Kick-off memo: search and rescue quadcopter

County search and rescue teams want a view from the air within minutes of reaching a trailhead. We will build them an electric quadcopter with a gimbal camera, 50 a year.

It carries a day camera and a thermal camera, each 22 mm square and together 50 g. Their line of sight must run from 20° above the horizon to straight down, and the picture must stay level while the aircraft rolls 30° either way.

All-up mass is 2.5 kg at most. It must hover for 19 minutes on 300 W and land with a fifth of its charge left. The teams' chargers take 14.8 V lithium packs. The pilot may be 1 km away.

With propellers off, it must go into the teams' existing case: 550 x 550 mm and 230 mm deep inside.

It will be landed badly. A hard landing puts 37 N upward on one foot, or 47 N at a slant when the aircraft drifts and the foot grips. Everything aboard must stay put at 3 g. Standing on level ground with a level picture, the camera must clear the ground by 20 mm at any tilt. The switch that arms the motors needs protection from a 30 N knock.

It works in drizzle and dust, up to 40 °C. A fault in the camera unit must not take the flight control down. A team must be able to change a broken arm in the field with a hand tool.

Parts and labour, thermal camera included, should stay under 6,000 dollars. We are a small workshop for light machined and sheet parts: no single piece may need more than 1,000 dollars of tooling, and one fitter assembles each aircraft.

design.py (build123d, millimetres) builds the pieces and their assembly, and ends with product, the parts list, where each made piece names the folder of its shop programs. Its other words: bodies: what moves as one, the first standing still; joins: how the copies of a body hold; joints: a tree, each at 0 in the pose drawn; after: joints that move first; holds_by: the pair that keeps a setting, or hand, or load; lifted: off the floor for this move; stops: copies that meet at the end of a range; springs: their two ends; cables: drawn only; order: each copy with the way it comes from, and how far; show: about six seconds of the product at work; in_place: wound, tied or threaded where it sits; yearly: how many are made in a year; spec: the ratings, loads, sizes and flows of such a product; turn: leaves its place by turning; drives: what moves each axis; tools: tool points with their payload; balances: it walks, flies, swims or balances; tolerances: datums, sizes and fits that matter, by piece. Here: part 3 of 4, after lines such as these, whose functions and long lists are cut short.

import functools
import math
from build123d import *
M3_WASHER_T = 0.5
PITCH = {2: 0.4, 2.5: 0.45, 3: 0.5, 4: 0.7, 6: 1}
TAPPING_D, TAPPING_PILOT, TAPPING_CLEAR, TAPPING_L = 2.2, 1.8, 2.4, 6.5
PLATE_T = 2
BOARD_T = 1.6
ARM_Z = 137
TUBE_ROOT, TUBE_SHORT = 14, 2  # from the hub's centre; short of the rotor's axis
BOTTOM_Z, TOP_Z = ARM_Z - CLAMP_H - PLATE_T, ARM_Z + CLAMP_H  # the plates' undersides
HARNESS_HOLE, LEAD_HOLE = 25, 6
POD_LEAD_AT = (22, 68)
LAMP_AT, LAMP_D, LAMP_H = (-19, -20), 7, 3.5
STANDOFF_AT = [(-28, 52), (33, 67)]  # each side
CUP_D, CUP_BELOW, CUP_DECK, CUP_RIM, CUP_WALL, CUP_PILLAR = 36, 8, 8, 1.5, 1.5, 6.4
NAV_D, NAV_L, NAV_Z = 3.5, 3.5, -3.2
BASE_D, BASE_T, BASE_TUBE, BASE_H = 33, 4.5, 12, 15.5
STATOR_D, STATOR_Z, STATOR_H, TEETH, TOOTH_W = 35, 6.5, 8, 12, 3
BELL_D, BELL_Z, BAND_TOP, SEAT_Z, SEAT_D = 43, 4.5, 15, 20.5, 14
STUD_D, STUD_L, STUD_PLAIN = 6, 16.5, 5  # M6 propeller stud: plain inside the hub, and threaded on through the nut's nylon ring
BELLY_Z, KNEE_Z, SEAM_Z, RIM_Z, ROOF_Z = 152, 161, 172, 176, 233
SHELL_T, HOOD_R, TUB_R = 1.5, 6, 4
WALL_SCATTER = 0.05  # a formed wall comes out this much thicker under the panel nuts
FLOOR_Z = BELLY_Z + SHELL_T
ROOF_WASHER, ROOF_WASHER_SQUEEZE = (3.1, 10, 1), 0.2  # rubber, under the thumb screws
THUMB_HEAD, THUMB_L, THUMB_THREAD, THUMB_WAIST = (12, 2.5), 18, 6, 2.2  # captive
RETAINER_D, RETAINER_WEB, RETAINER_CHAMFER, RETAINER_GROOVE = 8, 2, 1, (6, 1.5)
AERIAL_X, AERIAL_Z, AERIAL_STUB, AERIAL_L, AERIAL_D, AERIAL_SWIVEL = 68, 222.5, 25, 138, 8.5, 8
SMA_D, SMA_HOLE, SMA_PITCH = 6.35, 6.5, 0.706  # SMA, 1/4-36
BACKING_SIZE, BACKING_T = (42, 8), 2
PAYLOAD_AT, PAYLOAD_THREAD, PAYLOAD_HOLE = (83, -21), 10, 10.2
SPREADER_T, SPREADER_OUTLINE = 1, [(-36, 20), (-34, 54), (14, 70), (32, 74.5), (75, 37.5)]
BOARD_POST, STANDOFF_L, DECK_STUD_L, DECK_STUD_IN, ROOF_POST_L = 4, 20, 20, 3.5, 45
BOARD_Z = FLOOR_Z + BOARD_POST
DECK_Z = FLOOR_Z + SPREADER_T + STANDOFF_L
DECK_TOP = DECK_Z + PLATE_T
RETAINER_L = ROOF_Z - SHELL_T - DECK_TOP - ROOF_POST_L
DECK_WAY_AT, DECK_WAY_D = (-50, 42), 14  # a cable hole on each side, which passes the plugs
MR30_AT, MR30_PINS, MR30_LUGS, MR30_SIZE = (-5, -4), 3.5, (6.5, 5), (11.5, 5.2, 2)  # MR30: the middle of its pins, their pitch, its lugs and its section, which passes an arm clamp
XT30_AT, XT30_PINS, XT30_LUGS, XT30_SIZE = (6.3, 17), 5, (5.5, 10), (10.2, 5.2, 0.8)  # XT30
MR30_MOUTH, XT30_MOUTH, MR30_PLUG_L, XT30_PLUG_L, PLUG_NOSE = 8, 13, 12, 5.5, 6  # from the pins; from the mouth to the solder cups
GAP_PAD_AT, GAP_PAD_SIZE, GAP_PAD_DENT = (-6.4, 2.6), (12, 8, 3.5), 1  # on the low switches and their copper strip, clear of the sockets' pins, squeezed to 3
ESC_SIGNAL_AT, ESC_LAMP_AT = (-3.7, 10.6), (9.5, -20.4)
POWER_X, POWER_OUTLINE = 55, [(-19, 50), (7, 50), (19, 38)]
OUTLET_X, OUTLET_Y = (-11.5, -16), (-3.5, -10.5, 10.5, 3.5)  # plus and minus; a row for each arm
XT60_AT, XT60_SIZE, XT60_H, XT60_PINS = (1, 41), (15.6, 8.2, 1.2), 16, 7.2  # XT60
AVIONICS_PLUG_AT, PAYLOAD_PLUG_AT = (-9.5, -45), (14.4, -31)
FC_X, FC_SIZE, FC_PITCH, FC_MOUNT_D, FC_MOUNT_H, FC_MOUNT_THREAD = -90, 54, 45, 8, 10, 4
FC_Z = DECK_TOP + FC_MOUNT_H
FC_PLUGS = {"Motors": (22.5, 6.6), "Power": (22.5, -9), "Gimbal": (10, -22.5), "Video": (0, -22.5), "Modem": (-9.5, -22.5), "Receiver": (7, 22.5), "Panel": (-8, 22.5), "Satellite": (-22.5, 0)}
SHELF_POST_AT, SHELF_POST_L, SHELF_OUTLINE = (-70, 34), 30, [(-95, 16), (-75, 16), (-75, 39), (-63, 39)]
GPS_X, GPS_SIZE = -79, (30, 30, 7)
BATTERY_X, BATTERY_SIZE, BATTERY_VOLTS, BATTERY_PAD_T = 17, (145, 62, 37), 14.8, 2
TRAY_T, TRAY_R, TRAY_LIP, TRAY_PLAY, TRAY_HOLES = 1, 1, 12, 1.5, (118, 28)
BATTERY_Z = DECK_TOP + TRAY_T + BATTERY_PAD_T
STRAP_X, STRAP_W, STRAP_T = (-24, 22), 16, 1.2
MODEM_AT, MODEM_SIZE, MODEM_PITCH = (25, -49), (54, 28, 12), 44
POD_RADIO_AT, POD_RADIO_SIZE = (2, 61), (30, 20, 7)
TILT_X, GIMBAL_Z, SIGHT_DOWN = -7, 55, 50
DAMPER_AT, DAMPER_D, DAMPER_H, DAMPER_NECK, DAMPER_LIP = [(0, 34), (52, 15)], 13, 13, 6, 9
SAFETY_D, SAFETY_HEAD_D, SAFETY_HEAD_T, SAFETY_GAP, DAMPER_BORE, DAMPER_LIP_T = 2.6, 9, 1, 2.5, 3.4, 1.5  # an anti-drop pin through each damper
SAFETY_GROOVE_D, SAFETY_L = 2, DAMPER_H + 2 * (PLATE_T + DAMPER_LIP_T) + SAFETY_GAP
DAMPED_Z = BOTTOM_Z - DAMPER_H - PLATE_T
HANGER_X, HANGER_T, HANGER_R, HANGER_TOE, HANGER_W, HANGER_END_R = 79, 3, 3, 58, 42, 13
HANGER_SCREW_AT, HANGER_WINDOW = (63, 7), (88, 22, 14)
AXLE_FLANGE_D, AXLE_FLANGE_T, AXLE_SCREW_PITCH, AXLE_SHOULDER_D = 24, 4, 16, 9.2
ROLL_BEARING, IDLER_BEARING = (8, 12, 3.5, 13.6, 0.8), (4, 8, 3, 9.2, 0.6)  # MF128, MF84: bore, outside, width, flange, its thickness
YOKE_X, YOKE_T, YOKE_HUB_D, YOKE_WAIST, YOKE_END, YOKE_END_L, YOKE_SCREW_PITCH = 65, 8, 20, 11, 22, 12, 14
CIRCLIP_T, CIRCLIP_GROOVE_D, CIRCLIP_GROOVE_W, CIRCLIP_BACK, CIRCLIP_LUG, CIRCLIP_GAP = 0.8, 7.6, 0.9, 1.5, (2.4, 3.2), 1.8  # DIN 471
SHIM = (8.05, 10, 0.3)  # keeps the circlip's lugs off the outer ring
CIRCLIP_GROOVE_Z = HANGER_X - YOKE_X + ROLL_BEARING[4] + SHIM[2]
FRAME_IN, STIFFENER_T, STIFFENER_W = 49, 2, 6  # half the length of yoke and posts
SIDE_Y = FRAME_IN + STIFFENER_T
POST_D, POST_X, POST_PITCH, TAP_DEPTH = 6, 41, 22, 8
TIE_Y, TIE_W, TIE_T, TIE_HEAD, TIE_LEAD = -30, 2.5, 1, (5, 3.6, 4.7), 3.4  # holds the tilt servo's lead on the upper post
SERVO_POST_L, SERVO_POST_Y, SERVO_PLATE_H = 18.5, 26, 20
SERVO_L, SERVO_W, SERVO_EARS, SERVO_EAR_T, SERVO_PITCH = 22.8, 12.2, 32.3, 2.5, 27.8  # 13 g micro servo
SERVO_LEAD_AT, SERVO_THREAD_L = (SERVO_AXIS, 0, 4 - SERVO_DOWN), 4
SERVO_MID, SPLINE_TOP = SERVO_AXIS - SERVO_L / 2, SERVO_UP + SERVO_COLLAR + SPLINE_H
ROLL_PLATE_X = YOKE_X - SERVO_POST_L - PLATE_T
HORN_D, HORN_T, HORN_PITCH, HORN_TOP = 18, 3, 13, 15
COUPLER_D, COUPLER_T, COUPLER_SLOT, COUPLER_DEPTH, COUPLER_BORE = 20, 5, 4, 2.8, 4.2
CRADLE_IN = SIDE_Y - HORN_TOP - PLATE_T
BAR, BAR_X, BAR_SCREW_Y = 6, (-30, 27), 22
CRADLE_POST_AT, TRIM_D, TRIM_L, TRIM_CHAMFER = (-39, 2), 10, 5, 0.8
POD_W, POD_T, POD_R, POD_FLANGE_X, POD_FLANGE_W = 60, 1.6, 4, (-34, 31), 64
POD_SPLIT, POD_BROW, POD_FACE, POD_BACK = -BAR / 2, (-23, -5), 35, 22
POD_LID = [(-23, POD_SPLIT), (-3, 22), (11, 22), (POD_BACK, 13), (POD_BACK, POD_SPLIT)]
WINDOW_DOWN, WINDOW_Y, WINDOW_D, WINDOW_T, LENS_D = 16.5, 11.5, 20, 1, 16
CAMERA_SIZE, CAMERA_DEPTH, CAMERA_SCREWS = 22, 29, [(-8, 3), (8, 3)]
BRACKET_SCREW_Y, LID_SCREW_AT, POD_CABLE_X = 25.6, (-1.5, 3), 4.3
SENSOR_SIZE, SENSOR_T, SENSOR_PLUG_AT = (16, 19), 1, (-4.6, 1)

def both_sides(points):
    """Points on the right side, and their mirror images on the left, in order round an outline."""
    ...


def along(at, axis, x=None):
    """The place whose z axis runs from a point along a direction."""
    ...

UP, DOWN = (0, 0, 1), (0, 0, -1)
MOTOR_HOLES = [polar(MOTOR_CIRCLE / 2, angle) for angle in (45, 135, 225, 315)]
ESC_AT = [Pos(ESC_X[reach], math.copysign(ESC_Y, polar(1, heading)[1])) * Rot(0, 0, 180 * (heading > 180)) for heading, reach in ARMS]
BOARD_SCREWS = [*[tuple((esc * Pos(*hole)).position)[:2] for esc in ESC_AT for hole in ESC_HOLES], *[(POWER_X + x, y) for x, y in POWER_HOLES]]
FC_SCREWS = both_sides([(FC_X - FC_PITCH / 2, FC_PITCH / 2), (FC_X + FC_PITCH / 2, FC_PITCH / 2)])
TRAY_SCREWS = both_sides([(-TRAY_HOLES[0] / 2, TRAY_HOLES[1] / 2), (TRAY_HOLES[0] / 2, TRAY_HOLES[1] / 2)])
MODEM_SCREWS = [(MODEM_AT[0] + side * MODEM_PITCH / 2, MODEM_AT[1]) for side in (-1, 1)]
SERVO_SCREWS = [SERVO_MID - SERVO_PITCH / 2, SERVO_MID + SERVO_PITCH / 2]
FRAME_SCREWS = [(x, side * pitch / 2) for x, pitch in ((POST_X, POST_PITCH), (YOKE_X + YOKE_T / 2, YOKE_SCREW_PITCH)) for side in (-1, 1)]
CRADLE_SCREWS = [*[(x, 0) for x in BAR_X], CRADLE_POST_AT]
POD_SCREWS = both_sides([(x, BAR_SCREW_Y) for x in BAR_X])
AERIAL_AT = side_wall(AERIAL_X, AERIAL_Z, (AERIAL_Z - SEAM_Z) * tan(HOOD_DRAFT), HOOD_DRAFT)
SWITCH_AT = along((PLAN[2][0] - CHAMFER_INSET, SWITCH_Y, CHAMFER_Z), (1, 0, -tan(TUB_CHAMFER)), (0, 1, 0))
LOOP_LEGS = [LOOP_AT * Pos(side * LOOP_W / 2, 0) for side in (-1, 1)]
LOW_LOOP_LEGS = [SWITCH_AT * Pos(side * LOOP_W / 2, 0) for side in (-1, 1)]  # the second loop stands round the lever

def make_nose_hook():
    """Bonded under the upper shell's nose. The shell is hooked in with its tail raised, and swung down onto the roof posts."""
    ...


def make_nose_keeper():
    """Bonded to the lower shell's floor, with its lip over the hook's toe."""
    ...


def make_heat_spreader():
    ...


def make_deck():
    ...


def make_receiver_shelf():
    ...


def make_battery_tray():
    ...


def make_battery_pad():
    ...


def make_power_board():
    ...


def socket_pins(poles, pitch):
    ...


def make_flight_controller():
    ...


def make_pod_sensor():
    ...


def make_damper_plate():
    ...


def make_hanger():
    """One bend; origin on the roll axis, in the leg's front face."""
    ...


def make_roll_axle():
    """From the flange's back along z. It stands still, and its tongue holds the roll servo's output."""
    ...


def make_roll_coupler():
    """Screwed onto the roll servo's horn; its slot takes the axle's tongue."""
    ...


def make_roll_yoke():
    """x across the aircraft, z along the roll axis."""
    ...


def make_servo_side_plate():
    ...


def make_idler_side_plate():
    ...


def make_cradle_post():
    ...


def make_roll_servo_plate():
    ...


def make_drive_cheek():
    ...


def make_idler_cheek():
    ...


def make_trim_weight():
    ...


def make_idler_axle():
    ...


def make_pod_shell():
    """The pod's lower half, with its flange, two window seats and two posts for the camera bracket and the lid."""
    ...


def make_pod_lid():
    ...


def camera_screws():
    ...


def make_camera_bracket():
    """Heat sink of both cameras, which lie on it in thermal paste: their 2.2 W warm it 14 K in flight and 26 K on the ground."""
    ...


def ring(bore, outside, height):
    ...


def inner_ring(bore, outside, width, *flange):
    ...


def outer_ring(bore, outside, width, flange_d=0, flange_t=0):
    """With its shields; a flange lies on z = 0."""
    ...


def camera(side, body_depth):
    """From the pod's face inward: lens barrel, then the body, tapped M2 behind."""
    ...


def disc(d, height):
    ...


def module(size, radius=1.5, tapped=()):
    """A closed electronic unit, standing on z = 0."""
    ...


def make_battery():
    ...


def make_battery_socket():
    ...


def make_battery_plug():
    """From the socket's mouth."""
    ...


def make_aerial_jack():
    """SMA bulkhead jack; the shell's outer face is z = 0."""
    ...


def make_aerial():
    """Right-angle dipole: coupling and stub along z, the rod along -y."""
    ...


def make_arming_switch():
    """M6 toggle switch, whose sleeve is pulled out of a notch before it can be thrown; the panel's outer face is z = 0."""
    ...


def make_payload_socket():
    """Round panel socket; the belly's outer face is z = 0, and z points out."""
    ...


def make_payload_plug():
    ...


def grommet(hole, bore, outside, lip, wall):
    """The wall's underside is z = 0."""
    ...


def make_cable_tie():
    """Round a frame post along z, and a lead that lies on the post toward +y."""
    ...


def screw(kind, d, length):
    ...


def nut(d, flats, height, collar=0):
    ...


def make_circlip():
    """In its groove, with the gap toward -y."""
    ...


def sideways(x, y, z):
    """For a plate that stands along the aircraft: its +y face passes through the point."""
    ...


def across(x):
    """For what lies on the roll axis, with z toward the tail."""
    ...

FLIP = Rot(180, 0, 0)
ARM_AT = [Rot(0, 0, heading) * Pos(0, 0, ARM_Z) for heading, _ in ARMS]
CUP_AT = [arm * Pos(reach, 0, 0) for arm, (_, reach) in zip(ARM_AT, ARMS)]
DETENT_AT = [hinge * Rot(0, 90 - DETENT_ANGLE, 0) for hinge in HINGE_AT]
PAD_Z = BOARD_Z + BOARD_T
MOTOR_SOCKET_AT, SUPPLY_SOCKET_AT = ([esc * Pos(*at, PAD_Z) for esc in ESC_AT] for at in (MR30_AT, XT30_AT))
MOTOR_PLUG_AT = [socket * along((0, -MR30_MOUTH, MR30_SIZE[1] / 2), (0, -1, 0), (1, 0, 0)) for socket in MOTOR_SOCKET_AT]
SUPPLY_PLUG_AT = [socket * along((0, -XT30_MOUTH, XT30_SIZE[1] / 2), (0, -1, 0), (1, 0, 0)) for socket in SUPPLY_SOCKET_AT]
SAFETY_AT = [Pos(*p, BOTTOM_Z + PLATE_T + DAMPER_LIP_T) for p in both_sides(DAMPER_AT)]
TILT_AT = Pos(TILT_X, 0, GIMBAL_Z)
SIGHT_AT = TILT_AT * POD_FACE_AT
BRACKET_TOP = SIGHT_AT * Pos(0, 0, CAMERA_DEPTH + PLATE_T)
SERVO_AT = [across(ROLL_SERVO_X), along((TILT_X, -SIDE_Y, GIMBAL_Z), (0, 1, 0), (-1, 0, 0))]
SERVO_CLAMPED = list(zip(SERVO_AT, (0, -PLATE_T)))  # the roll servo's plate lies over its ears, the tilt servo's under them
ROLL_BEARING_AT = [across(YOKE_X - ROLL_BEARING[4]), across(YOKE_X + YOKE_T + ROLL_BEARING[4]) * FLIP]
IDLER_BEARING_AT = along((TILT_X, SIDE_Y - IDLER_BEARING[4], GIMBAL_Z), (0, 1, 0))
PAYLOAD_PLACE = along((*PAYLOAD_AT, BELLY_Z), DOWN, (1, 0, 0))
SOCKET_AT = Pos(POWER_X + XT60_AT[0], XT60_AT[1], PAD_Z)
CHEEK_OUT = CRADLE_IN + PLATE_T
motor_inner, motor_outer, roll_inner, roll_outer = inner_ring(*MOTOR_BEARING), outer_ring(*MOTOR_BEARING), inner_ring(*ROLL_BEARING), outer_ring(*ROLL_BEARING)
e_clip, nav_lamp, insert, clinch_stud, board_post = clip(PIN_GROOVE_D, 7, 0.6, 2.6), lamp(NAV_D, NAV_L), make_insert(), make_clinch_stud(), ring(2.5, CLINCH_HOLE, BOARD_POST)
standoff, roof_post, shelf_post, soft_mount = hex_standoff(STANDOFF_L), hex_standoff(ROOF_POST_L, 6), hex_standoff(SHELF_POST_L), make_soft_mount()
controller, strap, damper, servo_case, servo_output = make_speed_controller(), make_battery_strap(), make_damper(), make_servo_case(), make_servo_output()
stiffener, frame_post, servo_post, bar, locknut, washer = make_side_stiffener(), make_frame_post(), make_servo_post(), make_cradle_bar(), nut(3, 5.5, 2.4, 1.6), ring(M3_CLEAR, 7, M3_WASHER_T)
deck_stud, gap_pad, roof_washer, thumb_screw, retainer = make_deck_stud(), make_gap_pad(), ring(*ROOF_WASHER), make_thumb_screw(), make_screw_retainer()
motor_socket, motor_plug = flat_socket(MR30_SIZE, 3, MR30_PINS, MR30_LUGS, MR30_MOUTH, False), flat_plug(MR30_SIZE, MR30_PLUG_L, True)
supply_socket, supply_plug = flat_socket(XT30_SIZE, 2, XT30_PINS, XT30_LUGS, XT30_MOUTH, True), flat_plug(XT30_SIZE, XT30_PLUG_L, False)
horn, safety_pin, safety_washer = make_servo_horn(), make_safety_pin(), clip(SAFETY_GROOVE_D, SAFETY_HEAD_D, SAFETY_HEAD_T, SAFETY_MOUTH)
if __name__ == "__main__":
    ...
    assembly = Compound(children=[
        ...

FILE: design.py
        *[place * Pos(0, 0, -SHELL_T - BACKING_T) * FLIP * locknut for place in LOOP_LEGS],  # Guard locknut
        *[place * Pos(0, 0, -SHELL_T - M3_WASHER_T) * washer for place in LOW_LOOP_LEGS],  # Guard washer
        *[place * Pos(0, 0, -SHELL_T - M3_WASHER_T) * FLIP * locknut for place in LOW_LOOP_LEGS],  # Guard locknut
        SWITCH_AT * make_arming_switch(),  # Arming switch-1
        SWITCH_AT * Pos(0, 0, WALL_SCATTER) * nut(6, 8, 1.6),  # Switch nut-1
        PAYLOAD_PLACE * make_payload_socket(),  # Payload socket-1
        PAYLOAD_PLACE * Pos(0, 0, -SHELL_T - 2) * Rot(0, 0, 10) * nut(PAYLOAD_THREAD, 12, 2),  # Socket nut-1
        PAYLOAD_PLACE * make_payload_plug(),  # Payload plug-1
        AERIAL_AT * make_aerial_jack(),  # Aerial jack-1
        AERIAL_AT * Pos(0, 0, WALL_SCATTER) * nut(SMA_D, 8, 1.8),  # Aerial nut-1
        AERIAL_AT * Rot(0, 0, AERIAL_SWIVEL) * make_aerial(),  # Aerial-1
        *[Pos(*p, ROOF_Z) * roof_washer for p in both_sides(STANDOFF_AT[1:])],  # Sealing washer
        *[Pos(*p, ROOF_Z + ROOF_WASHER[2] - ROOF_WASHER_SQUEEZE) * thumb_screw for p in both_sides(STANDOFF_AT[1:])],  # Thumb screw
        *[Pos(*p, ROOF_Z - SHELL_T) * retainer for p in both_sides(STANDOFF_AT[1:])],  # Screw retainer
        Pos(0, 0, 0) * make_nose_hook(),  # Nose hook-1
        Pos(0, 0, 0) * make_nose_keeper(),  # Nose keeper-1

        Pos(0, 0, FLOOR_Z) * make_heat_spreader(),  # Heat spreader-1
        *[Pos(*p, FLOOR_Z) * board_post for p in BOARD_SCREWS],  # Board standoff
        *[Pos(*p, BOARD_Z + BOARD_T) * screw("button", 2.5, 5) for p in BOARD_SCREWS],  # Screw M2.5x5
        *[place * Pos(*GAP_PAD_AT, FLOOR_Z + SPREADER_T) * gap_pad for place in ESC_AT],  # Gap pad
        *[Pos(0, 0, BOARD_Z) * place * controller for place in ESC_AT],  # Speed controller
        *[place * motor_socket for place in MOTOR_SOCKET_AT],  # Motor socket
        *[place * motor_plug for place in MOTOR_PLUG_AT],  # Motor plug
        *[place * supply_socket for place in SUPPLY_SOCKET_AT],  # Supply socket
        *[place * supply_plug for place in SUPPLY_PLUG_AT],  # Supply plug
        Pos(POWER_X, 0, BOARD_Z) * make_power_board(),  # Power board-1
        SOCKET_AT * make_battery_socket(),  # Battery socket-1
        SOCKET_AT * Pos(0, 0, XT60_H) * make_battery_plug(),  # Battery plug-1
        *[Pos(*p, TOP_Z - DECK_STUD_IN + DECK_STUD_L) * deck_stud for p in both_sides(STANDOFF_AT)],  # Deck stud
        *[Pos(*p, FLOOR_Z + SPREADER_T) * standoff for p in both_sides(STANDOFF_AT)],  # Deck standoff
        Pos(0, 0, DECK_Z) * make_deck(),  # Deck-1
        *[Pos(*p, DECK_TOP) * roof_post for p in both_sides(STANDOFF_AT[1:])],  # Roof post
        *[Pos(*p, DECK_TOP) * soft_mount for p in FC_SCREWS],  # Soft mount
        Pos(FC_X, 0, FC_Z) * make_flight_controller(),  # Flight controller-1
        *[Pos(*p, DECK_TOP) * shelf_post for p in both_sides([SHELF_POST_AT])],  # Shelf post
        Pos(0, 0, DECK_TOP + SHELF_POST_L) * make_receiver_shelf(),  # Receiver shelf-1
        Pos(GPS_X, 0, DECK_TOP + SHELF_POST_L + PLATE_T) * module(GPS_SIZE, 4),  # Satellite receiver-1
        Pos(*MODEM_AT, DECK_TOP) * module(MODEM_SIZE, tapped=(-MODEM_PITCH / 2, MODEM_PITCH / 2)),  # Radio modem-1
        Pos(BATTERY_X, 0, DECK_TOP) * make_battery_tray(),  # Battery tray-1
        *[along((BATTERY_X + x, y, DECK_TOP + TRAY_T), DOWN) * clinch_stud for x, y in TRAY_SCREWS],  # Clinch stud
        *[along((BATTERY_X + x, y, DECK_Z), DOWN) * locknut for x, y in TRAY_SCREWS],  # Locknut M3
        Pos(BATTERY_X, 0, DECK_TOP + TRAY_T) * make_battery_pad(),  # Battery pad-1
        Pos(BATTERY_X, 0, BATTERY_Z) * make_battery(),  # Battery-1
        *[Pos(x, 0, DECK_Z) * strap for x in STRAP_X],  # Battery strap
        *[along((*p, DECK_Z), DOWN) * screw("button", 3, 5) for p in FC_SCREWS],  # Screw M3x5
        *[Pos(*p, FC_Z + BOARD_T) * screw("button", 3, 5) for p in FC_SCREWS],  # Screw M3x5
        *[along((*p, z), out) * screw("button", 3, 8) for z, out in ((DECK_Z, DOWN), (DECK_TOP + SHELF_POST_L + PLATE_T, UP)) for p in both_sides([SHELF_POST_AT])],  # Shelf screw
        *[along((*p, DECK_Z), DOWN) * screw("button", 3, 6) for p in MODEM_SCREWS],  # Screw M3x6
        *[Pos(*p, DECK_TOP) * screw("button", 3, 6) for p in both_sides(STANDOFF_AT[:1])],  # Screw M3x6

        *[Pos(*p, DAMPED_Z + PLATE_T) * damper for p in both_sides(DAMPER_AT)],  # Damper
        *[place * safety_pin for place in SAFETY_AT],  # Anti-drop pin
        *[place * Pos(0, 0, -SAFETY_L - SAFETY_HEAD_T) * safety_washer for place in SAFETY_AT],  # Anti-drop washer
        Pos(0, 0, DAMPED_Z) * make_damper_plate(),  # Damper plate-1
        Pos(HANGER_X, 0, GIMBAL_Z) * make_hanger(),  # Hanger-1
        *[along((*p, DAMPED_Z - HANGER_T), DOWN) * screw("button", 3, 10) for p in both_sides([HANGER_SCREW_AT])],  # Screw M3x10
        *[Pos(*p, DAMPED_Z + PLATE_T) * locknut for p in both_sides([HANGER_SCREW_AT])],  # Locknut M3
        across(HANGER_X) * FLIP * make_roll_axle(),  # Roll axle-1
        *[across(HANGER_X + HANGER_T) * Pos(side * AXLE_SCREW_PITCH / 2, 0) * washer for side in (-1, 1)],  # Washer M3
        *[across(HANGER_X + HANGER_T + M3_WASHER_T) * Pos(side * AXLE_SCREW_PITCH / 2, 0) * screw("button", 3, 8) for side in (-1, 1)],  # Screw M3x8
        across(HANGER_X - CIRCLIP_GROOVE_Z) * ring(*SHIM),  # Shim-1
        across(HANGER_X - CIRCLIP_GROOVE_Z - CIRCLIP_T) * make_circlip(),  # Circlip-1
        *[place * roll_inner for place in ROLL_BEARING_AT],  # Roll bearing inner ring
        *[place * roll_outer for place in ROLL_BEARING_AT],  # Roll bearing outer ring
        across(YOKE_X) * make_roll_yoke(),  # Roll yoke-1
        *[across(YOKE_X - SERVO_POST_L) * Pos(side * SERVO_POST_Y, 0) * servo_post for side in (-1, 1)],  # Servo post
        *[across(YOKE_X + YOKE_T) * Pos(side * SERVO_POST_Y, 0) * screw("button", 3, 14) for side in (-1, 1)],  # Screw M3x14
        across(ROLL_PLATE_X) * make_roll_servo_plate(),  # Roll servo plate-1

        *[across(ROLL_PLATE_X) * Pos(side * SERVO_POST_Y, 0) * FLIP * screw("button", 3, 6) for side in (-1, 1)],  # Screw M3x6
        *[place * servo_case for place in SERVO_AT],  # Servo case
        *[place * servo_output for place in SERVO_AT],  # Servo output
        *[place * Pos(x, 0, z) * FLIP * screw("cap", 2, 8) for place, z in SERVO_CLAMPED for x in SERVO_SCREWS],  # Screw M2x8
        *[place * Pos(x, 0, z + PLATE_T + SERVO_EAR_T) * Rot(0, 0, 90) * nut(2, 4, 1.6, 0.6) for place, z in SERVO_CLAMPED for x in SERVO_SCREWS],  # Locknut M2
        sideways(0, -SIDE_Y, GIMBAL_Z) * make_servo_side_plate(),  # Servo side plate-1
        sideways(0, SIDE_Y + PLATE_T, GIMBAL_Z) * make_idler_side_plate(),  # Idler side plate-1
        *[sideways(0, y, GIMBAL_Z) * stiffener for y in (-FRAME_IN, SIDE_Y)],  # Side stiffener
        *[sideways(x, FRAME_IN, GIMBAL_Z + z) * frame_post for x, z in FRAME_SCREWS[:2]],  # Frame post
        *[along((x, side * (SIDE_Y + PLATE_T), GIMBAL_Z + z), (0, side, 0)) * screw("button", 3, 10) for side in (-1, 1) for x, z in FRAME_SCREWS],  # Screw M3x10
        sideways(POST_X, TIE_Y, GIMBAL_Z + POST_PITCH / 2) * make_cable_tie(),  # Cable tie-1
        IDLER_BEARING_AT * outer_ring(*IDLER_BEARING),  # Idler bearing outer ring-1
        IDLER_BEARING_AT * inner_ring(*IDLER_BEARING),  # Idler bearing inner ring-1

        *[place * horn for place in SERVO_AT],  # Servo horn
        *[place * Pos(0, 0, HORN_TOP) * screw("cap", 2, 4) for place in SERVO_AT],  # Horn screw
        SERVO_AT[0] * Pos(0, 0, HORN_TOP) * make_roll_coupler(),  # Roll coupler-1
        *[SERVO_AT[0] * Pos(side * HORN_PITCH / 2, 0, HORN_TOP + COUPLER_DEPTH) * screw("cap", 2, 5) for side in (-1, 1)],  # Coupler screw
        *[SERVO_AT[1] * Pos(side * HORN_PITCH / 2, 0, HORN_TOP + PLATE_T) * screw("cap", 2, 5) for side in (-1, 1)],  # Screw M2x5
        sideways(TILT_X, -CRADLE_IN, GIMBAL_Z) * make_drive_cheek(),  # Drive cheek-1
        sideways(TILT_X, CHEEK_OUT, GIMBAL_Z) * make_idler_cheek(),  # Idler cheek-1
        *[TILT_AT * Pos(x, 0, 0) * bar for x in BAR_X],  # Cradle bar
        TILT_AT * sideways(CRADLE_POST_AT[0], CRADLE_IN, CRADLE_POST_AT[1]) * make_cradle_post(),  # Cradle post-1
        *[TILT_AT * along((x, -CHEEK_OUT, z), (0, -1, 0)) * screw("button", 3, 8) for x, z in CRADLE_SCREWS],  # Screw M3x8
        *[TILT_AT * along((x, CHEEK_OUT, 0), (0, 1, 0)) * screw("button", 3, 8) for x in BAR_X],  # Screw M3x8
        TILT_AT * along((CRADLE_POST_AT[0], CHEEK_OUT, CRADLE_POST_AT[1]), (0, 1, 0)) * make_trim_weight(),  # Trim weight-1
        TILT_AT * along((CRADLE_POST_AT[0], CHEEK_OUT + TRIM_L, CRADLE_POST_AT[1]), (0, 1, 0)) * screw("button", 3, 12),  # Screw M3x12
        TILT_AT * along((0, CHEEK_OUT, 0), (0, 1, 0)) * make_idler_axle(),  # Idler axle-1
        TILT_AT * along((0, CRADLE_IN, 0), (0, -1, 0)) * screw("button", 3, 8),  # Screw M3x8
        TILT_AT * make_pod_shell(),  # Pod shell-1
        TILT_AT * make_pod_lid(),  # Pod lid-1
        TILT_AT * Pos(POD_CABLE_X, 0, POD_LID[1][1] - POD_T) * grommet(LEAD_HOLE, 4, 9, 1.5, POD_T),  # Pod grommet-1
        *[TILT_AT * along((*p, POD_SPLIT - PLATE_T), DOWN) * screw("cap", 2, 8) for p in POD_SCREWS],  # Screw M2x8
        SIGHT_AT * Pos(0, -WINDOW_Y) * disc(WINDOW_D, WINDOW_T),  # Day window-1
        SIGHT_AT * Pos(0, WINDOW_Y) * disc(WINDOW_D, WINDOW_T),  # Thermal window-1
        SIGHT_AT * Pos(0, -WINDOW_Y) * camera(-1, 14),  # Day camera-1
        SIGHT_AT * Pos(0, WINDOW_Y) * camera(1, 17),  # Thermal camera-1
        SIGHT_AT * Pos(0, 0, CAMERA_DEPTH) * make_camera_bracket(),  # Camera bracket-1
        *[BRACKET_TOP * Pos(*p) * screw("cap", 2, 5) for p in camera_screws()],  # Screw M2x5
        *[BRACKET_TOP * Pos(0, side * BRACKET_SCREW_Y) * screw("tapping", TAPPING_D, TAPPING_L) for side in (-1, 1)],  # Tapping screw
        *[TILT_AT * along((LID_SCREW_AT[0], side * POD_W / 2, LID_SCREW_AT[1]), (0, side, 0)) * screw("tapping", TAPPING_D, TAPPING_L) for side in (-1, 1)],  # Tapping screw
        BRACKET_TOP * make_pod_sensor(),  # Pod sensor-1
    ])


def spot(place, at, way=None, body="frame"):
    """A cable's point, given in a piece's coordinates."""
    origin = place.position
    point = (place * Pos(*at)).position
    return [body, [round(v, 2) for v in point], *([[round(v, 3) for v in ((place * Pos(*way)).position - origin).normalized()]] if way else [])]


def cable(d, colour, *points):
    """Points are spots, or ((x, y, z), direction) on the frame, with the body's name after them if it is another."""
    return {"d": d, "finish": f"{colour} rubber", "through": [p if isinstance(p[0], str) else spot(Location(), *p) for p in points]}


FORE, AFT, LEFT, RIGHT = (-1, 0, 0), (1, 0, 0), (0, -1, 0), (0, 1, 0)
LOOM_Z = DECK_Z - 5


def side_by_side(lead, colours, across):
    """A flat lead: one core of each colour, a diameter apart in a direction."""
    steps = [Vector(across) * lead["d"] * (k - (len(colours) - 1) / 2) for k in range(len(colours))]
    return [cable(lead["d"], colour, *[[body, [round(v, 2) for v in Vector(point) + step], way] for body, point, way in lead["through"]]) for colour, step in zip(colours, steps)]


def arm_leads(k):
    """The motor's own three leads and the lamp's pair: through the clear tube and up through the hub to their plugs on the speed controller."""
    # They share a braided sleeve, which isn't drawn
    arm, cup, plug, lamp_plug = ARM_AT[k], CUP_AT[k], MOTOR_PLUG_AT[k], (ESC_AT[k] * Pos(*ESC_LAMP_AT, PAD_Z)).position
    coil_z, side = CUP_DECK + STATOR_Z - 1.4, math.copysign(1, lamp_plug.Y)

    def through_arm(lane, rise):
        return [spot(cup, (-TUBE_SHORT, *lane), FORE), spot(arm, (TUBE_ROOT + 0.5, *lane), FORE), spot(arm, (rise, lane[0], TOP_Z + 1 - ARM_Z), UP), spot(arm, (rise, lane[0], FLOOR_Z + 1 - ARM_Z), UP)]

    leads = []
    for across_cup, lane, rise, pin, colour in zip((-2.6, 0, 2.6), ((-1.35, -0.8), (0, 1.55), (1.35, -0.8)), (5, 7, 5), socket_pins(3, MR30_PINS), ("black", "red", "yellow")):
        end = (plug * Pos(pin, 0, MR30_PLUG_L)).position
        over = [((0.7 * end.X, side * 6, end.Z + 1), (end.X, side * 8, 0))] * (abs(end.X) > HARNESS_HOLE / 2)
        leads.append(cable(2.3, colour, spot(cup, (10.2, across_cup, coil_z), DOWN), spot(cup, (10, across_cup, CUP_DECK), DOWN), *through_arm(lane, rise), *over, spot(plug, (pin, 0, MR30_PLUG_L), DOWN)))
    return [*leads, cable(1.2, "white", spot(cup, (CUP_D / 2 - 2.3, 0, NAV_Z), FORE), *through_arm((0, -2.6), 3), ((0.6 * lamp_plug.X, side * 10, LOOM_Z - 1), (lamp_plug.X, side * 14, 0)), (tuple(lamp_plug), DOWN))]


def to_flight_controller(side, plug):
    """The last points of a lead that comes up through the deck and over the board to a plug."""
    (x, y), (u, v) = DECK_WAY_AT, FC_PLUGS[plug]
    top = FC_Z + BOARD_T
    if abs(v) > abs(u):
        over = [((x - 12, side * (y + 1), top + 2), (-1, 0, 0.5)), ((FC_X + u, side * (abs(v) + 9), top + 8), (-0.4, -side, 0))]
    else:
        over = [((x - 7, side * (y - 3), top + 5), (-0.6, -0.5 * side, 0.6)), ((FC_X + u + 2, v + side * 10, top + 10), (-0.2, -side, 0))]
    return [((x + 9, side * y, LOOM_Z - 3), FORE), ((x, side * y, DECK_Z + 1), (-0.15, 0, 1)), *over, ((FC_X + u, v, top), DOWN)]


def controller_leads(k):
    """Plus and minus from the power board to their plug, and the throttle lead, which joins the other three on the right side."""
    side, leads = math.copysign(1, ESC_AT[k].position.Y), []
    for x, pin, colour in zip(OUTLET_X, (XT30_PINS / 2, -XT30_PINS / 2), ("red", "black")):
        end, lane = (SUPPLY_PLUG_AT[k] * Pos(pin, 0, XT30_PLUG_L)).position, OUTLET_Y[k] + 0.55 * pin
        along_middle = [((end.X + 12, lane, LOOM_Z), FORE)] * (end.X < 0)
        leads.append(cable(2.6, colour, ((POWER_X + x, OUTLET_Y[k], PAD_Z), UP), ((POWER_X + x - 8, lane, LOOM_Z), FORE), *along_middle, ((end.X, side * 19, LOOM_Z - 1), (0, side, -0.3)), (tuple(end), (0, side, 0))))
    plug = (ESC_AT[k] * Pos(*ESC_SIGNAL_AT, PAD_Z)).position
    over = [((-31, -25, LOOM_Z), RIGHT), ((-31, 25, LOOM_Z), RIGHT)] * (side < 0)
    return [*leads, cable(1.2, "orange", (tuple(plug), UP), ((plug.X - 8, plug.Y - 4 * side, LOOM_Z + 1), (-1, -0.4 * side, 0)), *over, *to_flight_controller(1, "Motors"))]


def from_side_pod(side, lane=0):
    """The first points of a lead from a side pod's radio, up through wing and floor."""
    x, y = POD_LEAD_AT[0], POD_LEAD_AT[1] + lane
    return [((POD_RADIO_AT[0] + POD_RADIO_SIZE[0] / 2, side * (y - 2), TOP_Z - 5.5), AFT), ((x, side * y, TOP_Z + 1), UP), ((x, side * y, BOARD_Z + 3), UP)]


SOCKET_BACK, PLUG_FACE, PLUG_TOP = (*PAYLOAD_AT, BELLY_Z + 7), BELLY_Z - 10.5, PAD_Z + XT60_H + 12
TIED_Z = GIMBAL_Z + (POST_PITCH + POST_D + TIE_LEAD) / 2
MODEM_Z, GPS_Z = DECK_TOP + MODEM_SIZE[2] / 2, DECK_TOP + SHELF_POST_L + PLATE_T + 3.5

# Rails: the 4S pack gives 14.8 V, 60 A peak (20 A hovering) through 12 AWG leads and the XT60 plug, which is the isolator: minus at its chamfered end.
# 14.8 V: power board -> a 25 A fuse, a 16 AWG pair and an XT30 plug for each speed controller, which limits itself to 15 A -> MR30 plug -> 18 AWG phases -> motor; each also feeds its arm's lamp.
# 5 V, 3 A, inside the hull only: power board -> flight controller -> modem, command receiver, satellite receiver and status lamp (1 A in all).
# 5 V, 3 A, from a converter of its own: power board -> 2 A resettable fuse -> payload socket -> both servos (0.8 A stalled each) and pod sensor.
# 12 V, 1 A: power board -> 1.1 A resettable fuse -> payload socket -> cameras and video transmitter.
# Signals: throttle leads to the speed controllers.
# No two signal plugs on a board have the same number of poles, so no lead fits its neighbour's socket.
# The payload socket's 12 poles: 12 V, twice 5 V, three grounds, two servo pulses, the pod sensor's two bus wires and both pictures. The motors have no brakes or encoders.
# A thin lead of several cores is drawn as one cable
# Stop: the arming switch on the tail, which locks in both positions, powers the flight controller's throttle buffer; with it off no pulse reaches a speed controller, and the motors stop.
CABLES = [
    *[lead for k in range(4) for lead in (*arm_leads(k), *controller_leads(k))],
    *[cable(4, colour, ((x, BATTERY_SIZE[1] / 2, BATTERY_Z + 24), (0.3, 1, 0)), ((x + 26, y, BATTERY_Z + 27), AFT), ((SOCKET_AT.position.X + pin * XT60_PINS / 2, XT60_AT[1], PLUG_TOP), DOWN)) for colour, x, y, pin in (("red", -6, 52, 1), ("black", 2, 46, -1))],
    cable(2, "red", ((POWER_X + AVIONICS_PLUG_AT[0], AVIONICS_PLUG_AT[1], PAD_Z), UP), ((POWER_X - 20, -42, LOOM_Z), FORE), *to_flight_controller(-1, "Power")),
    cable(1.8, "red", ((POWER_X + PAYLOAD_PLUG_AT[0], PAYLOAD_PLUG_AT[1], PAD_Z), UP), ((76, -26, LOOM_Z), (1, 0.8, 0)), (SOCKET_BACK, DOWN)),
    cable(2.4, "grey", (SOCKET_BACK, UP), ((72, -23, LOOM_Z), (-1, -0.2, 0)), ((20, -39, LOOM_Z), FORE), *to_flight_controller(-1, "Gimbal")),
    cable(1.4, "yellow", *from_side_pod(-1), ((30, -60, LOOM_Z), (1, 0.7, 0)), ((74, -27, LOOM_Z - 2), (1, 0.7, 0)), (SOCKET_BACK, DOWN)),
    cable(1.2, "blue", *from_side_pod(-1, 1.5), ((14, -63, LOOM_Z + 1), (-1, 0.7, 0)), ((-18, -44, LOOM_Z + 1), FORE), *to_flight_controller(-1, "Video")),
    cable(1.4, "grey", *from_side_pod(1), ((14, 63, LOOM_Z + 1), (-1, -0.7, 0)), ((-18, 44, LOOM_Z), FORE), *to_flight_controller(1, "Receiver")),
    cable(1.4, "white", spot(SWITCH_AT, (0, 0, -SHELL_T - 13), DOWN), ((84, -4, LOOM_Z + 1), (-1, 0.3, 0)), ((50, 8, LOOM_Z + 1), (-1, 0.4, 0)), ((-18, 38, LOOM_Z), FORE), *to_flight_controller(1, "Panel")),
    cable(1.2, "white", ((LAMP_AT[0] + 2.5, LAMP_AT[1] + 2.5, BOTTOM_Z - 1), (1, 1, 0)), ((-5, -5, BOTTOM_Z - 4), (1, 1, 0)), ((0, 0, BOTTOM_Z + 2), UP), ((0, 0, PAD_Z + 3), UP), ((-10, 10, LOOM_Z + 1), (-1, 1, 0)), *to_flight_controller(1, "Panel")),
    cable(1.8, "grey", ((MODEM_AT[0] - MODEM_SIZE[0] / 2, -41, MODEM_Z), FORE), ((-40, -39, MODEM_Z + 2), FORE), *to_flight_controller(-1, "Modem")[2:]),
    cable(1.8, "black", ((GPS_X - GPS_SIZE[0] / 2, 0, GPS_Z), FORE), ((FC_X - 15, 0, GPS_Z - 8), (-0.7, 0, -1)), ((FC_X + FC_PLUGS["Satellite"][0], 0, FC_Z + BOARD_T), DOWN)),
    cable(2, "black", ((MODEM_AT[0] + MODEM_SIZE[0] / 2, MODEM_AT[1], MODEM_Z), AFT), ((61, -45, 191), UP), ((50, -41, 201), FORE), ((-35, -40, 203), FORE), ((-44, -47, 206), LEFT),  # the loop lets the upper shell be laid aside
          ((-35, -54, 209), AFT), ((20, -48, 214), (1, 0.2, 0.1)), ((48, -43, 220), AFT), spot(AERIAL_AT, (0, 0, -SHELL_T - 5), UP)),
    cable(1, "black", ((STANDOFF_AT[1][0] - 3, -STANDOFF_AT[1][1], DECK_TOP + 4), FORE), ((-18, -66, 190), (-1, 0.3, 0.3)), ((-32, -60, 202), UP), ((-18, -61, 214), (1, -0.1, 0.3)),  # a lanyard, 100 shorter than the aerial's lead, takes the upper shell's weight
          ((STANDOFF_AT[1][0] - RETAINER_GROOVE[0] / 2, -STANDOFF_AT[1][1], ROOF_Z - SHELL_T - RETAINER_L / 2), AFT)),
    *side_by_side(cable(1.1, "red", ((76, -23, PLUG_FACE), DOWN), ((68, -31, 121), DOWN), ((68, -29, 98), (0, 0.3, -1)), ((58, -16, 80), (-0.6, 1, -0.6)), ((50, 14, 75), (-0.4, 1, -0.1), "roll frame"),
          ((POST_X, 28, 73), (-1, 0.3, -0.2), "roll frame"), ((32, 27, 62), (-0.3, -0.6, -1), "roll frame"), spot(SERVO_AT[0], SERVO_LEAD_AT, FORE, "roll frame")), ("#3a1418", "#7a1420", "#8a2a20"), (0.8, 0, -0.6)),
    *side_by_side(cable(1.1, "yellow", ((79, -25, PLUG_FACE), DOWN), ((78, -34, 118), DOWN), ((72, -37, 96), (-0.6, 0.2, -1)), ((60, -26, 85), (-1, 1, -0.4)), ((49, -14, 80), (-1, 0, -0.6), "roll frame"),
          ((POST_X, TIE_Y + 6, TIED_Z), LEFT, "roll frame"), ((POST_X, TIE_Y - 4, TIED_Z), LEFT, "roll frame"), ((30, -52, 74), (-1, -0.7, 0), "roll frame"), ((8, -57, 66), FORE, "roll frame"),
          ((-14, -59, 66), (-1, -0.2, -0.2), "roll frame"), ((-19, -61, 60), DOWN, "roll frame"), spot(SERVO_AT[1], SERVO_LEAD_AT, FORE, "roll frame")), ("#4a2c18", "#a02020", "#d8c060"), (0.7, 0, 0.7)),
    *side_by_side(cable(1.8, "black", ((88, -21, PLUG_FACE), DOWN), ((88, -26, 114), DOWN), ((77, -30, 90), (-1, 0.1, -0.2)), ((58, -12, 93), (-1, 0.8, 0)), ((36, 0, 86), FORE), ((11, 0, 104), FORE),
          spot(TILT_AT, (POD_CABLE_X, 0, 28), DOWN, "cradle"), spot(TILT_AT, (POD_CABLE_X, 0, 20), DOWN, "cradle"), spot(BRACKET_TOP, (*SENSOR_PLUG_AT, SENSOR_T + 2), (0.64, 0, -0.77), "cradle")), ("black", "black"), RIGHT),
    *[cable(1.2, "black", spot(TILT_AT, (POD_CABLE_X, 0, 19), (-1, 0.2 * side, -0.5), "cradle"), spot(TILT_AT, (-3, 2.5 * side, 15.5), (-1, 0.5 * side, -0.6), "cradle"), spot(TILT_AT, (-7.5, 8 * side, 11), (0, side, -0.7), "cradle"),
            spot(SIGHT_AT, (-CAMERA_SIZE / 2, side * WINDOW_Y, CAMERA_DEPTH - 7), (1, 0.4 * side, 0), "cradle")) for side in (-1, 1)],
]


# ---- Product ----
def copies(name, *numbers):
    return [f"{name}-{n}" for n in numbers]


def run(name, first, last):
    return copies(name, *range(first, last + 1))


def made(name, material, finish, **more):
    return {name: {"folder": name.lower().replace(" ", "_"), "material": material, "finish": finish, **more}}


def bought(name, what, finish, material=None, grams=None, **more):
    return {name: {"bought": what, "finish": finish, **({"material": material, "grams": grams} if material else {}), **more}}


def thread(d, start, end, male=False, pitch=None):
    return {"male": male, "d": d, "pitch": pitch or PITCH[d], "from": list(start), "to": list(end)}


def tapped_ends(length):
    return [thread(3, (0, 0, 0), (0, 0, TAP_DEPTH)), thread(3, (0, 0, length), (0, 0, length - TAP_DEPTH))]


def way(place, direction):
    return spot(place, (0, 0, 0), direction)[2]


def at(place, point=(0, 0, 0)):
    return spot(place, point)[1]


def put(names, direction=None, travel=20):
    return {"put": [names] if isinstance(names, str) else names, **({"from": list(direction), "travel": travel} if direction else {})}


def motor_parts(n):
    """The standing and the turning parts of a motor."""
    return ([f"Motor {part}-{n}" for part in ("base", "stator", "windings")] + copies("Motor bearing outer ring", 2 * n - 1, 2 * n),
            [f"Motor {part}-{n}" for part in ("magnet ring", "bell", "shaft", "clip")] + copies("Motor bearing inner ring", 2 * n - 1, 2 * n))


def arm_steps(n):
    cup = CUP_AT[n - 1]
    out, side, bore = way(cup, AFT), way(cup, RIGHT), way(DETENT_AT[n - 1], DOWN)
    return [{"group": f"leg {n}", "steps": [put(f"Leg-{n}"), put(f"Foot pad-{n}", DOWN), put(f"Detent spring-{n}", bore, 30), put(f"Lock pin-{n}", side, 40), put(f"Lock clip-{n}", bore)]},
            {"group": f"cup {n}", "steps": [put(f"Motor cup-{n}"), put(f"Navigation lamp-{n}", out)]},
            {"group": f"arm {n}", "steps": [
                put(TUBES[n - 1]), put(f"Knuckle-{n}", out, 90), put(f"@cup {n}", DOWN), put(f"Motor seat-{n}", UP),
                put([name for part in motor_parts(n) for name in part], UP), put(run("Motor screw", 4 * n - 3, 4 * n), DOWN, 30),
                put(f"Thrust washer-{2 * n - 1}", [-v for v in side]), put(f"Thrust washer-{2 * n}", side), put(f"@leg {n}", [-v for v in bore], 40),
                put(f"Pivot pin-{n}", side, 40), put(f"Pivot clip-{n}", UP)]}]


BLACK, CARBON, WHITE, GREY, STEEL = "#1c1d20 plastic", "#141518 plastic", "#e6e6e2 plastic", "#a9a59c paint", "stainless steel"
ALUMINIUM, SHEET, STAINLESS, LAMINATE = "aluminium 6061-T6", "aluminium 5052-H32", "stainless steel 303", "phenolic laminate"
TUBING, ACETAL = "aluminium 7075-T6", "acetal (POM)"
MOTOR = "brushless outrunner motor 3508, 700 KV, 14.8 V, 300 W, N42SH magnets, shaft 4"
SERVO = "hobby servo micro 13 g, metal gears, 0.18 N m"
TUBES = ["Front arm tube-1", "Rear arm tube-1", "Rear arm tube-2", "Front arm tube-2"]
PROPELLERS = ["Propeller CW-1", "Propeller CCW-1", "Propeller CW-2", "Propeller CCW-2"]
FOUR = (1, 2, 3, 4)
SIGHT = way(SIGHT_AT, UP)
POD = ["Pod shell-1", "Pod lid-1", "Pod grommet-1", "Day window-1", "Thermal window-1", "Day camera-1", "Thermal camera-1", "Camera bracket-1", "Pod sensor-1", *run("Screw M2x5", 3, 6), *run("Tapping screw", 1, 4)]
ROTOR_SPEED, SERVO_SPEED = 8500 * 6, 400

product = {
    "name": "Search and rescue quadcopter with gimbal camera",
    "yearly": 50,
    "balances": True,
    "pieces": {
        **made("Hub bottom plate", LAMINATE, CARBON), **made("Hub top plate", LAMINATE, CARBON), **made("Hub gusset", SHEET, "#4a4744 anodised"),
        **made("Arm clamp", ALUMINIUM, "black anodised"),
        **made("Front arm tube", TUBING, "#a4a5a3 anodised"), **made("Rear arm tube", TUBING, "#a4a5a3 anodised"),
        **made("Motor cup", "PA12", "#303134 plastic"), **made("Motor seat", "PA12", "#303134 plastic"), **made("Knuckle", "PA12", "#2a2b2e plastic"), **made("Leg", "PA12", "#2a2b2e plastic"), **made("Foot pad", "rubber EPDM", "black rubber"),
        **made("Pivot pin", STAINLESS, STEEL), **made("Lock pin", STAINLESS, STEEL), **made("Detent spring", "stainless steel 304", STEEL),
        **made("Lower shell", "ASA", WHITE), **made("Upper shell", "ASA", WHITE), **made("Vent grille", "PA12", "#77736c plastic"), **made("Guard loop", "steel C45", "black paint"),
        **made("Nose hook", "PA12", WHITE), **made("Nose keeper", "PA12", WHITE), **made("Screw retainer", ALUMINIUM, "plain aluminium"),
        **made("Left fairing", "PA12", "#e6e6e2 paint"), **made("Right fairing", "PA12", "#e6e6e2 paint"), **made("Left pan", "PA12", "#d4d2cc paint"), **made("Right pan", "PA12", "#d4d2cc paint"),
        **made("Guard backing", SHEET, "plain aluminium"), **made("Heat spreader", SHEET, "plain aluminium"), **made("Deck", LAMINATE, "#b8b870 plastic"), **made("Receiver shelf", LAMINATE, "#b8b870 plastic"),
        **made("Battery tray", SHEET, "plain aluminium"), **made("Battery pad", "foam", "black rubber"),
        **made("Power board", "FR4", "green"), **made("Speed controller", "FR4", "green"), **made("Flight controller", "FR4", "green"), **made("Pod sensor", "FR4", "green"),
        **made("Damper plate", LAMINATE, CARBON), **made("Hanger", SHEET, "black anodised"),
        **made("Roll axle", ALUMINIUM, "plain aluminium", threads=[thread(3, (s * AXLE_SCREW_PITCH / 2, 0, 0), (s * AXLE_SCREW_PITCH / 2, 0, AXLE_FLANGE_T)) for s in (-1, 1)]),
        **made("Roll yoke", ALUMINIUM, "black anodised"), **made("Servo side plate", LAMINATE, "#22262e plastic"), **made("Idler side plate", LAMINATE, "#22262e plastic"), **made("Side stiffener", SHEET, "#4a4744 anodised"),
        **made("Frame post", ALUMINIUM, "black anodised"), **made("Servo post", ALUMINIUM, "black anodised"), **made("Cradle post", ALUMINIUM, "black anodised"),
        **made("Roll servo plate", LAMINATE, CARBON), **made("Drive cheek", LAMINATE, CARBON), **made("Idler cheek", LAMINATE, CARBON), **made("Camera bracket", SHEET, "black anodised"), **made("Roll coupler", ACETAL, BLACK),
        **made("Cradle bar", ALUMINIUM, "black anodised"), **made("Trim weight", STAINLESS, STEEL), **made("Idler axle", ALUMINIUM, "plain aluminium"),
        **made("Pod shell", "PA12", GREY), **made("Pod lid", "PA12", GREY),

        **bought("Motor base", MOTOR, "black anodised", "aluminium", 8, threads=[thread(3, (*p, 0), (*p, BASE_T)) for p in MOTOR_HOLES]),
        **bought("Motor stator", MOTOR, "#56585c paint", "electrical steel", 26), **bought("Motor windings", MOTOR, "copper", "copper", 14),
        **bought("Motor bearing outer ring", MOTOR, STEEL, "bearing steel", 0.7), **bought("Motor bearing inner ring", MOTOR, STEEL, "bearing steel", 0.3),
        **bought("Motor magnet ring", MOTOR, "plain aluminium", "steel with neodymium magnets", 29),
        **bought("Motor bell", MOTOR, "plain aluminium", "aluminium", 6.5, threads=[thread(STUD_D, (0, 0, SEAT_Z + STUD_PLAIN), (0, 0, SEAT_Z + STUD_L), True)]),
        **bought("Motor shaft", MOTOR, STEEL, "hardened steel", 2), **bought("Motor clip", MOTOR, "blackened steel", "spring steel", 0.1),
        **bought("Propeller CW", "propeller 10 x 4.5, clockwise, bore 6", BLACK, "carbon-filled nylon", 10), **bought("Propeller CCW", "propeller 10 x 4.5, counterclockwise, bore 6", BLACK, "carbon-filled nylon", 10),
        **bought("Servo case", SERVO, "#20242c plastic", "PA6-GF30", 12.7), **bought("Servo output", SERVO, "brass", "brass", 0.7, threads=[thread(2, (0, 0, SPLINE_TOP), (0, 0, SPLINE_TOP - SERVO_THREAD_L))]),
        **bought("Servo horn", "round servo horn 18, 21-tooth spline", "black anodised", "aluminium", 2, threads=[thread(2, (s * HORN_PITCH / 2, 0, HORN_TOP), (s * HORN_PITCH / 2, 0, HORN_TOP - HORN_T)) for s in (-1, 1)]),
        **bought("Roll bearing outer ring", "flanged ball bearing MF128ZZ 8 x 12 x 3.5", STEEL, "bearing steel", 0.7), **bought("Roll bearing inner ring", "flanged ball bearing MF128ZZ 8 x 12 x 3.5", STEEL, "bearing steel", 0.4),
        **bought("Idler bearing outer ring", "flanged ball bearing MF84ZZ 4 x 8 x 3", STEEL, "bearing steel", 0.45), **bought("Idler bearing inner ring", "flanged ball bearing MF84ZZ 4 x 8 x 3", STEEL, "bearing steel", 0.2),
        **bought("Damper", "gimbal damper ball 200 g, for 6 mm holes", "black rubber", "silicone", 1.3),
        **bought("Anti-drop pin", "anti-drop pin for gimbal damper balls, nylon", BLACK, "PA6", 0.24), **bought("Anti-drop washer", "slotted snap washer 9 x 1 for an anti-drop pin, nylon", BLACK, "PA6", 0.07),
        **bought("Day camera", "board camera 22 x 22 with M12 lens, 12 V 1 W", BLACK, "aluminium and glass", 20, threads=[thread(2, (x, -y, CAMERA_DEPTH), (x, -y, CAMERA_DEPTH - 4)) for x, y in CAMERA_SCREWS]),
        **bought("Thermal camera", "thermal camera core 22 x 22 with lens, 12 V 1.2 W", BLACK, "aluminium and germanium", 28, threads=[thread(2, (x, y, CAMERA_DEPTH), (x, y, CAMERA_DEPTH - 4)) for x, y in CAMERA_SCREWS]),
        **bought("Day window", "coated glass window 20 x 1", "#0c0c14 glass", "glass", 0.8), **bought("Thermal window", "germanium window 20 x 1", "#84836f glass", "germanium", 1.7),
        **bought("Battery", "lithium polymer battery pack 4S 14.8 V 8.2 Ah 25C, with balancer, protection and thermistor", "#2a4f9a plastic", "lithium polymer cells", 700),
        **bought("Battery strap", "hook and loop battery strap 16 x 300", "#c0281e plastic", "fabric", 3, flexible=True),
        **bought("Battery socket", "XT60 connector, male, board mount, 60 A", "#e8b820 plastic", "PA6", 3.5), **bought("Battery plug", "XT60 connector, female, 60 A", "#e8b820 plastic", "PA6", 3.5),
        **bought("Supply socket", "XT30 connector, male, right-angle board mount, 15 A, 30 A peak", "#e8b820 plastic", "PA6", 1.2), **bought("Supply plug", "XT30 connector, female, 15 A, 30 A peak", "#e8b820 plastic", "PA6", 1),
        **bought("Motor socket", "MR30 connector, female, right-angle board mount, 15 A, 30 A peak", "#e8b820 plastic", "PA6", 1.5), **bought("Motor plug", "MR30 connector, male, 15 A, 30 A peak", "#e8b820 plastic", "PA6", 1.2),
        **bought("Radio modem", "radio modem 900 MHz, 5 V 2 W", "plain aluminium", "aluminium", 18, threads=[thread(3, (s * MODEM_PITCH / 2, 0, 0), (s * MODEM_PITCH / 2, 0, 5)) for s in (-1, 1)]),
        **bought("Satellite receiver", "satellite receiver with compass, 5 V 0.3 W", "#d8d0b8 plastic", "ceramic and FR4", 14),
        **bought("Command receiver", "radio control receiver 2.4 GHz, 5 V 0.3 W", BLACK, "ABS", 6), **bought("Video transmitter", "video transmitter 5.8 GHz, two inputs and a select line, with patch aerial, 12 V 1.5 W", "plain aluminium", "aluminium", 9),
        **bought("Aerial", "right-angle dipole aerial 900 MHz, SMA", BLACK, "TPU over brass", 18, threads=[thread(SMA_D, (0, 0, 2.2), (0, 0, 9 - SHELL_T), pitch=SMA_PITCH)]),
        **bought("Aerial jack", "SMA bulkhead jack", "brass", "brass", 3, threads=[thread(SMA_D, (0, 0, -SHELL_T), (0, 0, 9 - SHELL_T), True, SMA_PITCH)]),
        **bought("Aerial nut", "panel nut 1/4-36", "blackened steel", "brass", 0.4, threads=[thread(SMA_D, (0, 0, 0), (0, 0, 1.8), pitch=SMA_PITCH)]),
        **bought("Arming switch", "toggle switch M6 with locking lever, on-off, 3 A", BLACK, "brass and nylon", 4, threads=[thread(6, (0, 0, -SHELL_T), (0, 0, 7.5 - SHELL_T), True, 0.75)]),
        **bought("Switch nut", "panel nut M6 x 0.75", STEEL, "brass", 0.3, threads=[thread(6, (0, 0, 0), (0, 0, 1.6), pitch=0.75)]),
        **bought("Payload socket", "circular panel socket M10, 12 poles, keyed, 2 A", BLACK, "PBT", 2.5, threads=[thread(PAYLOAD_THREAD, (0, 0, 0), (0, 0, -7), True, 0.75)]),
        **bought("Socket nut", "panel nut M10 x 0.75", STEEL, "brass", 0.8, threads=[thread(PAYLOAD_THREAD, (0, 0, 0), (0, 0, 2), pitch=0.75)]),
        **bought("Payload plug", "push-pull plug, 12 poles, keyed, 2 A", "#8a9096 plastic", "PBT", 3.5),
        **bought("Status lamp", "red LED lamp 7 mm with leads, 5 V 0.1 W", "#a01828 plastic", "epoxy", 0.3), **bought("Navigation lamp", "white LED lamp 3.5 mm with leads, 5 V 0.1 W", "white plastic", "epoxy", 0.1),
        **bought("Rim seal", "self-adhesive EPDM sponge strip 3 x 2.5, 680 long", "black rubber", "foam", 1.5), **bought("Grommet", "rubber grommet for a 25 mm hole, 25 x 19, 1.5 mm panel", "black rubber", "rubber", 2.6, flexible=True),
        **bought("Pod grommet", "rubber grommet for a 6 mm hole, 6 x 4, 1.5 mm panel", "black rubber", "rubber", 0.23, flexible=True), **bought("Cable tie", "cable tie 2.5 x 100, nylon, 80 N", BLACK, "PA6", 0.3, flexible=True),
        **bought("Sealing washer", "EPDM washer M3, 10 x 1", "black rubber", "rubber EPDM", 0.1), **bought("Gap pad", "thermal gap pad 12 x 8 x 3.5, 3 W/m K", "#8fa8c8 rubber", "silicone", 0.9),
        **bought("Soft mount", "rubber standoff 8 x 10, tapped M3 at both ends", "#2878c8 rubber", "rubber with brass inserts", 0.9, threads=[thread(3, (0, 0, 0), (0, 0, FC_MOUNT_THREAD)), thread(3, (0, 0, FC_MOUNT_H), (0, 0, FC_MOUNT_H - FC_MOUNT_THREAD))]),
        **bought("Deck standoff", "hexagon standoff M3 x 20, female-female, aluminium", "plain aluminium", "aluminium", 1.2, threads=tapped_ends(STANDOFF_L)),
        **bought("Roof post", "male-female hexagon standoff M3 x 45 + 6", "plain aluminium", "aluminium", 3.1, threads=[tapped_ends(ROOF_POST_L)[1], thread(3, (0, 0, 0), (0, 0, -6), True)]),
        **bought("Shelf post", "hexagon standoff M3 x 30, female-female, nylon", BLACK, "PA6", 0.8, threads=tapped_ends(SHELF_POST_L)),
        **bought("Thumb screw", "captive knurled thumb screw M3 x 18, thread 6 long, head 12 x 2.5", "blackened steel", "stainless steel", 2.9, threads=[thread(3, (0, 0, THUMB_THREAD - THUMB_L), (0, 0, -THUMB_L), True)]),
        **bought("Circlip", "shaft circlip DIN 471 8 x 0.8", "blackened steel", "spring steel", 0.2, flexible=True), **bought("Shim", "shim washer 8 x 10 x 0.3", STEEL, "stainless steel", 0.07), **bought("Pivot clip", "DIN6799 3.2", STEEL),
        **bought("Arm dowel", "ISO2338 3x6", STEEL), **bought("Lock clip", "DIN6799 3.2", STEEL), **bought("Hub screw", "ISO7380 M3x6", STEEL), **bought("Clamp screw", "ISO7380 M3x12", STEEL), **bought("Thrust washer", "NYLON M4", BLACK),
        **bought("Insert", "INSERT M3x4", "brass"), **bought("Clinch stud", "STUD M3x8", STEEL), **bought("Washer M3", "ISO7089 M3", "blackened steel"), **bought("Board standoff", "STANDOFF M2.5x4", STEEL),
        **bought("Deck stud", "ISO4026 M3x20", STEEL), **bought("Shelf screw", "ISO7380 M3x8", STEEL), **bought("Guard locknut", "ISO10511 M3", STEEL), **bought("Guard washer", "ISO7089 M3", STEEL), **bought("Locknut M2", "ISO10511 M2", STEEL),
        **bought("Locknut M3", "ISO10511 M3", STEEL), **bought("Nut M3", "ISO4032 M3", STEEL), **bought("Propeller nut", "ISO7040 M6", STEEL), **bought("Propeller washer", "ISO7089 M6", STEEL),
        **bought("Motor screw", "ISO10642 M3x20", "blackened steel"), **bought("Coupler screw", "ISO4762 M2x5", STEEL), **bought("Horn screw", "ISO4762 M2x4", STEEL), **bought("Tapping screw", "TAPPING 2.2x6.5", STEEL),
        **{f"Screw {size}": {"bought": f"ISO7380 {size}", "finish": STEEL} for size in ("M2.5x5", "M3x5", "M3x6", "M3x8", "M3x10", "M3x12", "M3x14")},
        **{f"Screw {size}": {"bought": f"ISO4762 {size}", "finish": STEEL} for size in ("M2x5", "M2x8")},
    },

    "bodies": {
        "frame": ["Hub bottom plate-1"],
        **{f"rotor {n}": [*motor_parts(n)[1], PROPELLERS[n - 1], f"Propeller washer-{n}", f"Propeller nut-{n}"] for n in FOUR},
        **{f"leg {n}": [f"Leg-{n}", f"Foot pad-{n}", f"Detent spring-{n}"] for n in FOUR},
        **{f"detent {n}": [f"Lock pin-{n}", f"Lock clip-{n}"] for n in FOUR},
        "roll frame": ["Roll yoke-1", *run("Roll bearing outer ring", 1, 2), *run("Servo post", 1, 2), *run("Screw M3x14", 1, 2), "Roll servo plate-1", *run("Screw M3x6", 5, 6), *run("Servo case", 1, 2), *run("Screw M2x8", 1, 4), *run("Locknut M2", 1, 4),
                       "Servo side plate-1", "Idler side plate-1", *run("Side stiffener", 1, 2), *run("Frame post", 1, 2), *run("Screw M3x10", 3, 10), "Idler bearing outer ring-1", "Cable tie-1"],
        "cradle": ["Drive cheek-1", "Idler cheek-1", "Servo output-2", "Servo horn-2", "Horn screw-2", *run("Screw M2x5", 1, 2), *run("Cradle bar", 1, 2), "Cradle post-1", *run("Screw M3x8", 3, 8), "Trim weight-1", "Screw M3x12-1",
                   "Idler axle-1", "Idler bearing inner ring-1", *run("Screw M2x8", 5, 8), *POD],
    },
    "joins": [
        *[[f"Knuckle-{n}", TUBES[n - 1], "glue"] for n in FOUR], *[[f"Arm dowel-{n}", f"Arm clamp-{2 * n - 1}", "press"] for n in FOUR],
        *[[part, TUBES[n - 1], "clamp"] for n in FOUR for part in (f"Motor cup-{n}", f"Motor seat-{n}", *copies("Arm clamp", 2 * n - 1, 2 * n))],
        *[[f"Navigation lamp-{n}", f"Motor cup-{n}", "glue"] for n in FOUR], *[[f"Foot pad-{n}", f"Leg-{n}", "glue"] for n in FOUR],
        *[[f"{kind} clip-{n}", f"{kind} pin-{n}", "snap"] for kind in ("Pivot", "Lock") for n in FOUR],
        *[[f"Insert-{n}", "Left pan-1" if n < 3 else "Right pan-1", "press"] for n in FOUR],  # melted in with a hot tip
        *[[f"Clinch stud-{n}", "Battery tray-1", "press"] for n in FOUR], *[[name, "Heat spreader-1", "press"] for name in run("Board standoff", 1, len(BOARD_SCREWS))],
        *[[f"Damper-{n}", plate, "snap"] for n in FOUR for plate in ("Hub bottom plate-1", "Damper plate-1")],
        *[[f"Anti-drop pin-{n}", f"Damper-{n}", "press"] for n in FOUR], *[[f"Anti-drop washer-{n}", f"Anti-drop pin-{n}", "snap"] for n in FOUR],
        ["Nose keeper-1", "Lower shell-1", "glue"], *[[part, "Upper shell-1", "glue"] for part in ("Nose hook-1", *run("Screw retainer", 1, 2))],
        ["Status lamp-1", "Hub bottom plate-1", "glue"], ["Video transmitter-1", "Hub top plate-1", "glue"], ["Command receiver-1", "Hub top plate-1", "glue"], ["Satellite receiver-1", "Receiver shelf-1", "glue"],  # the radios lie on foam tape
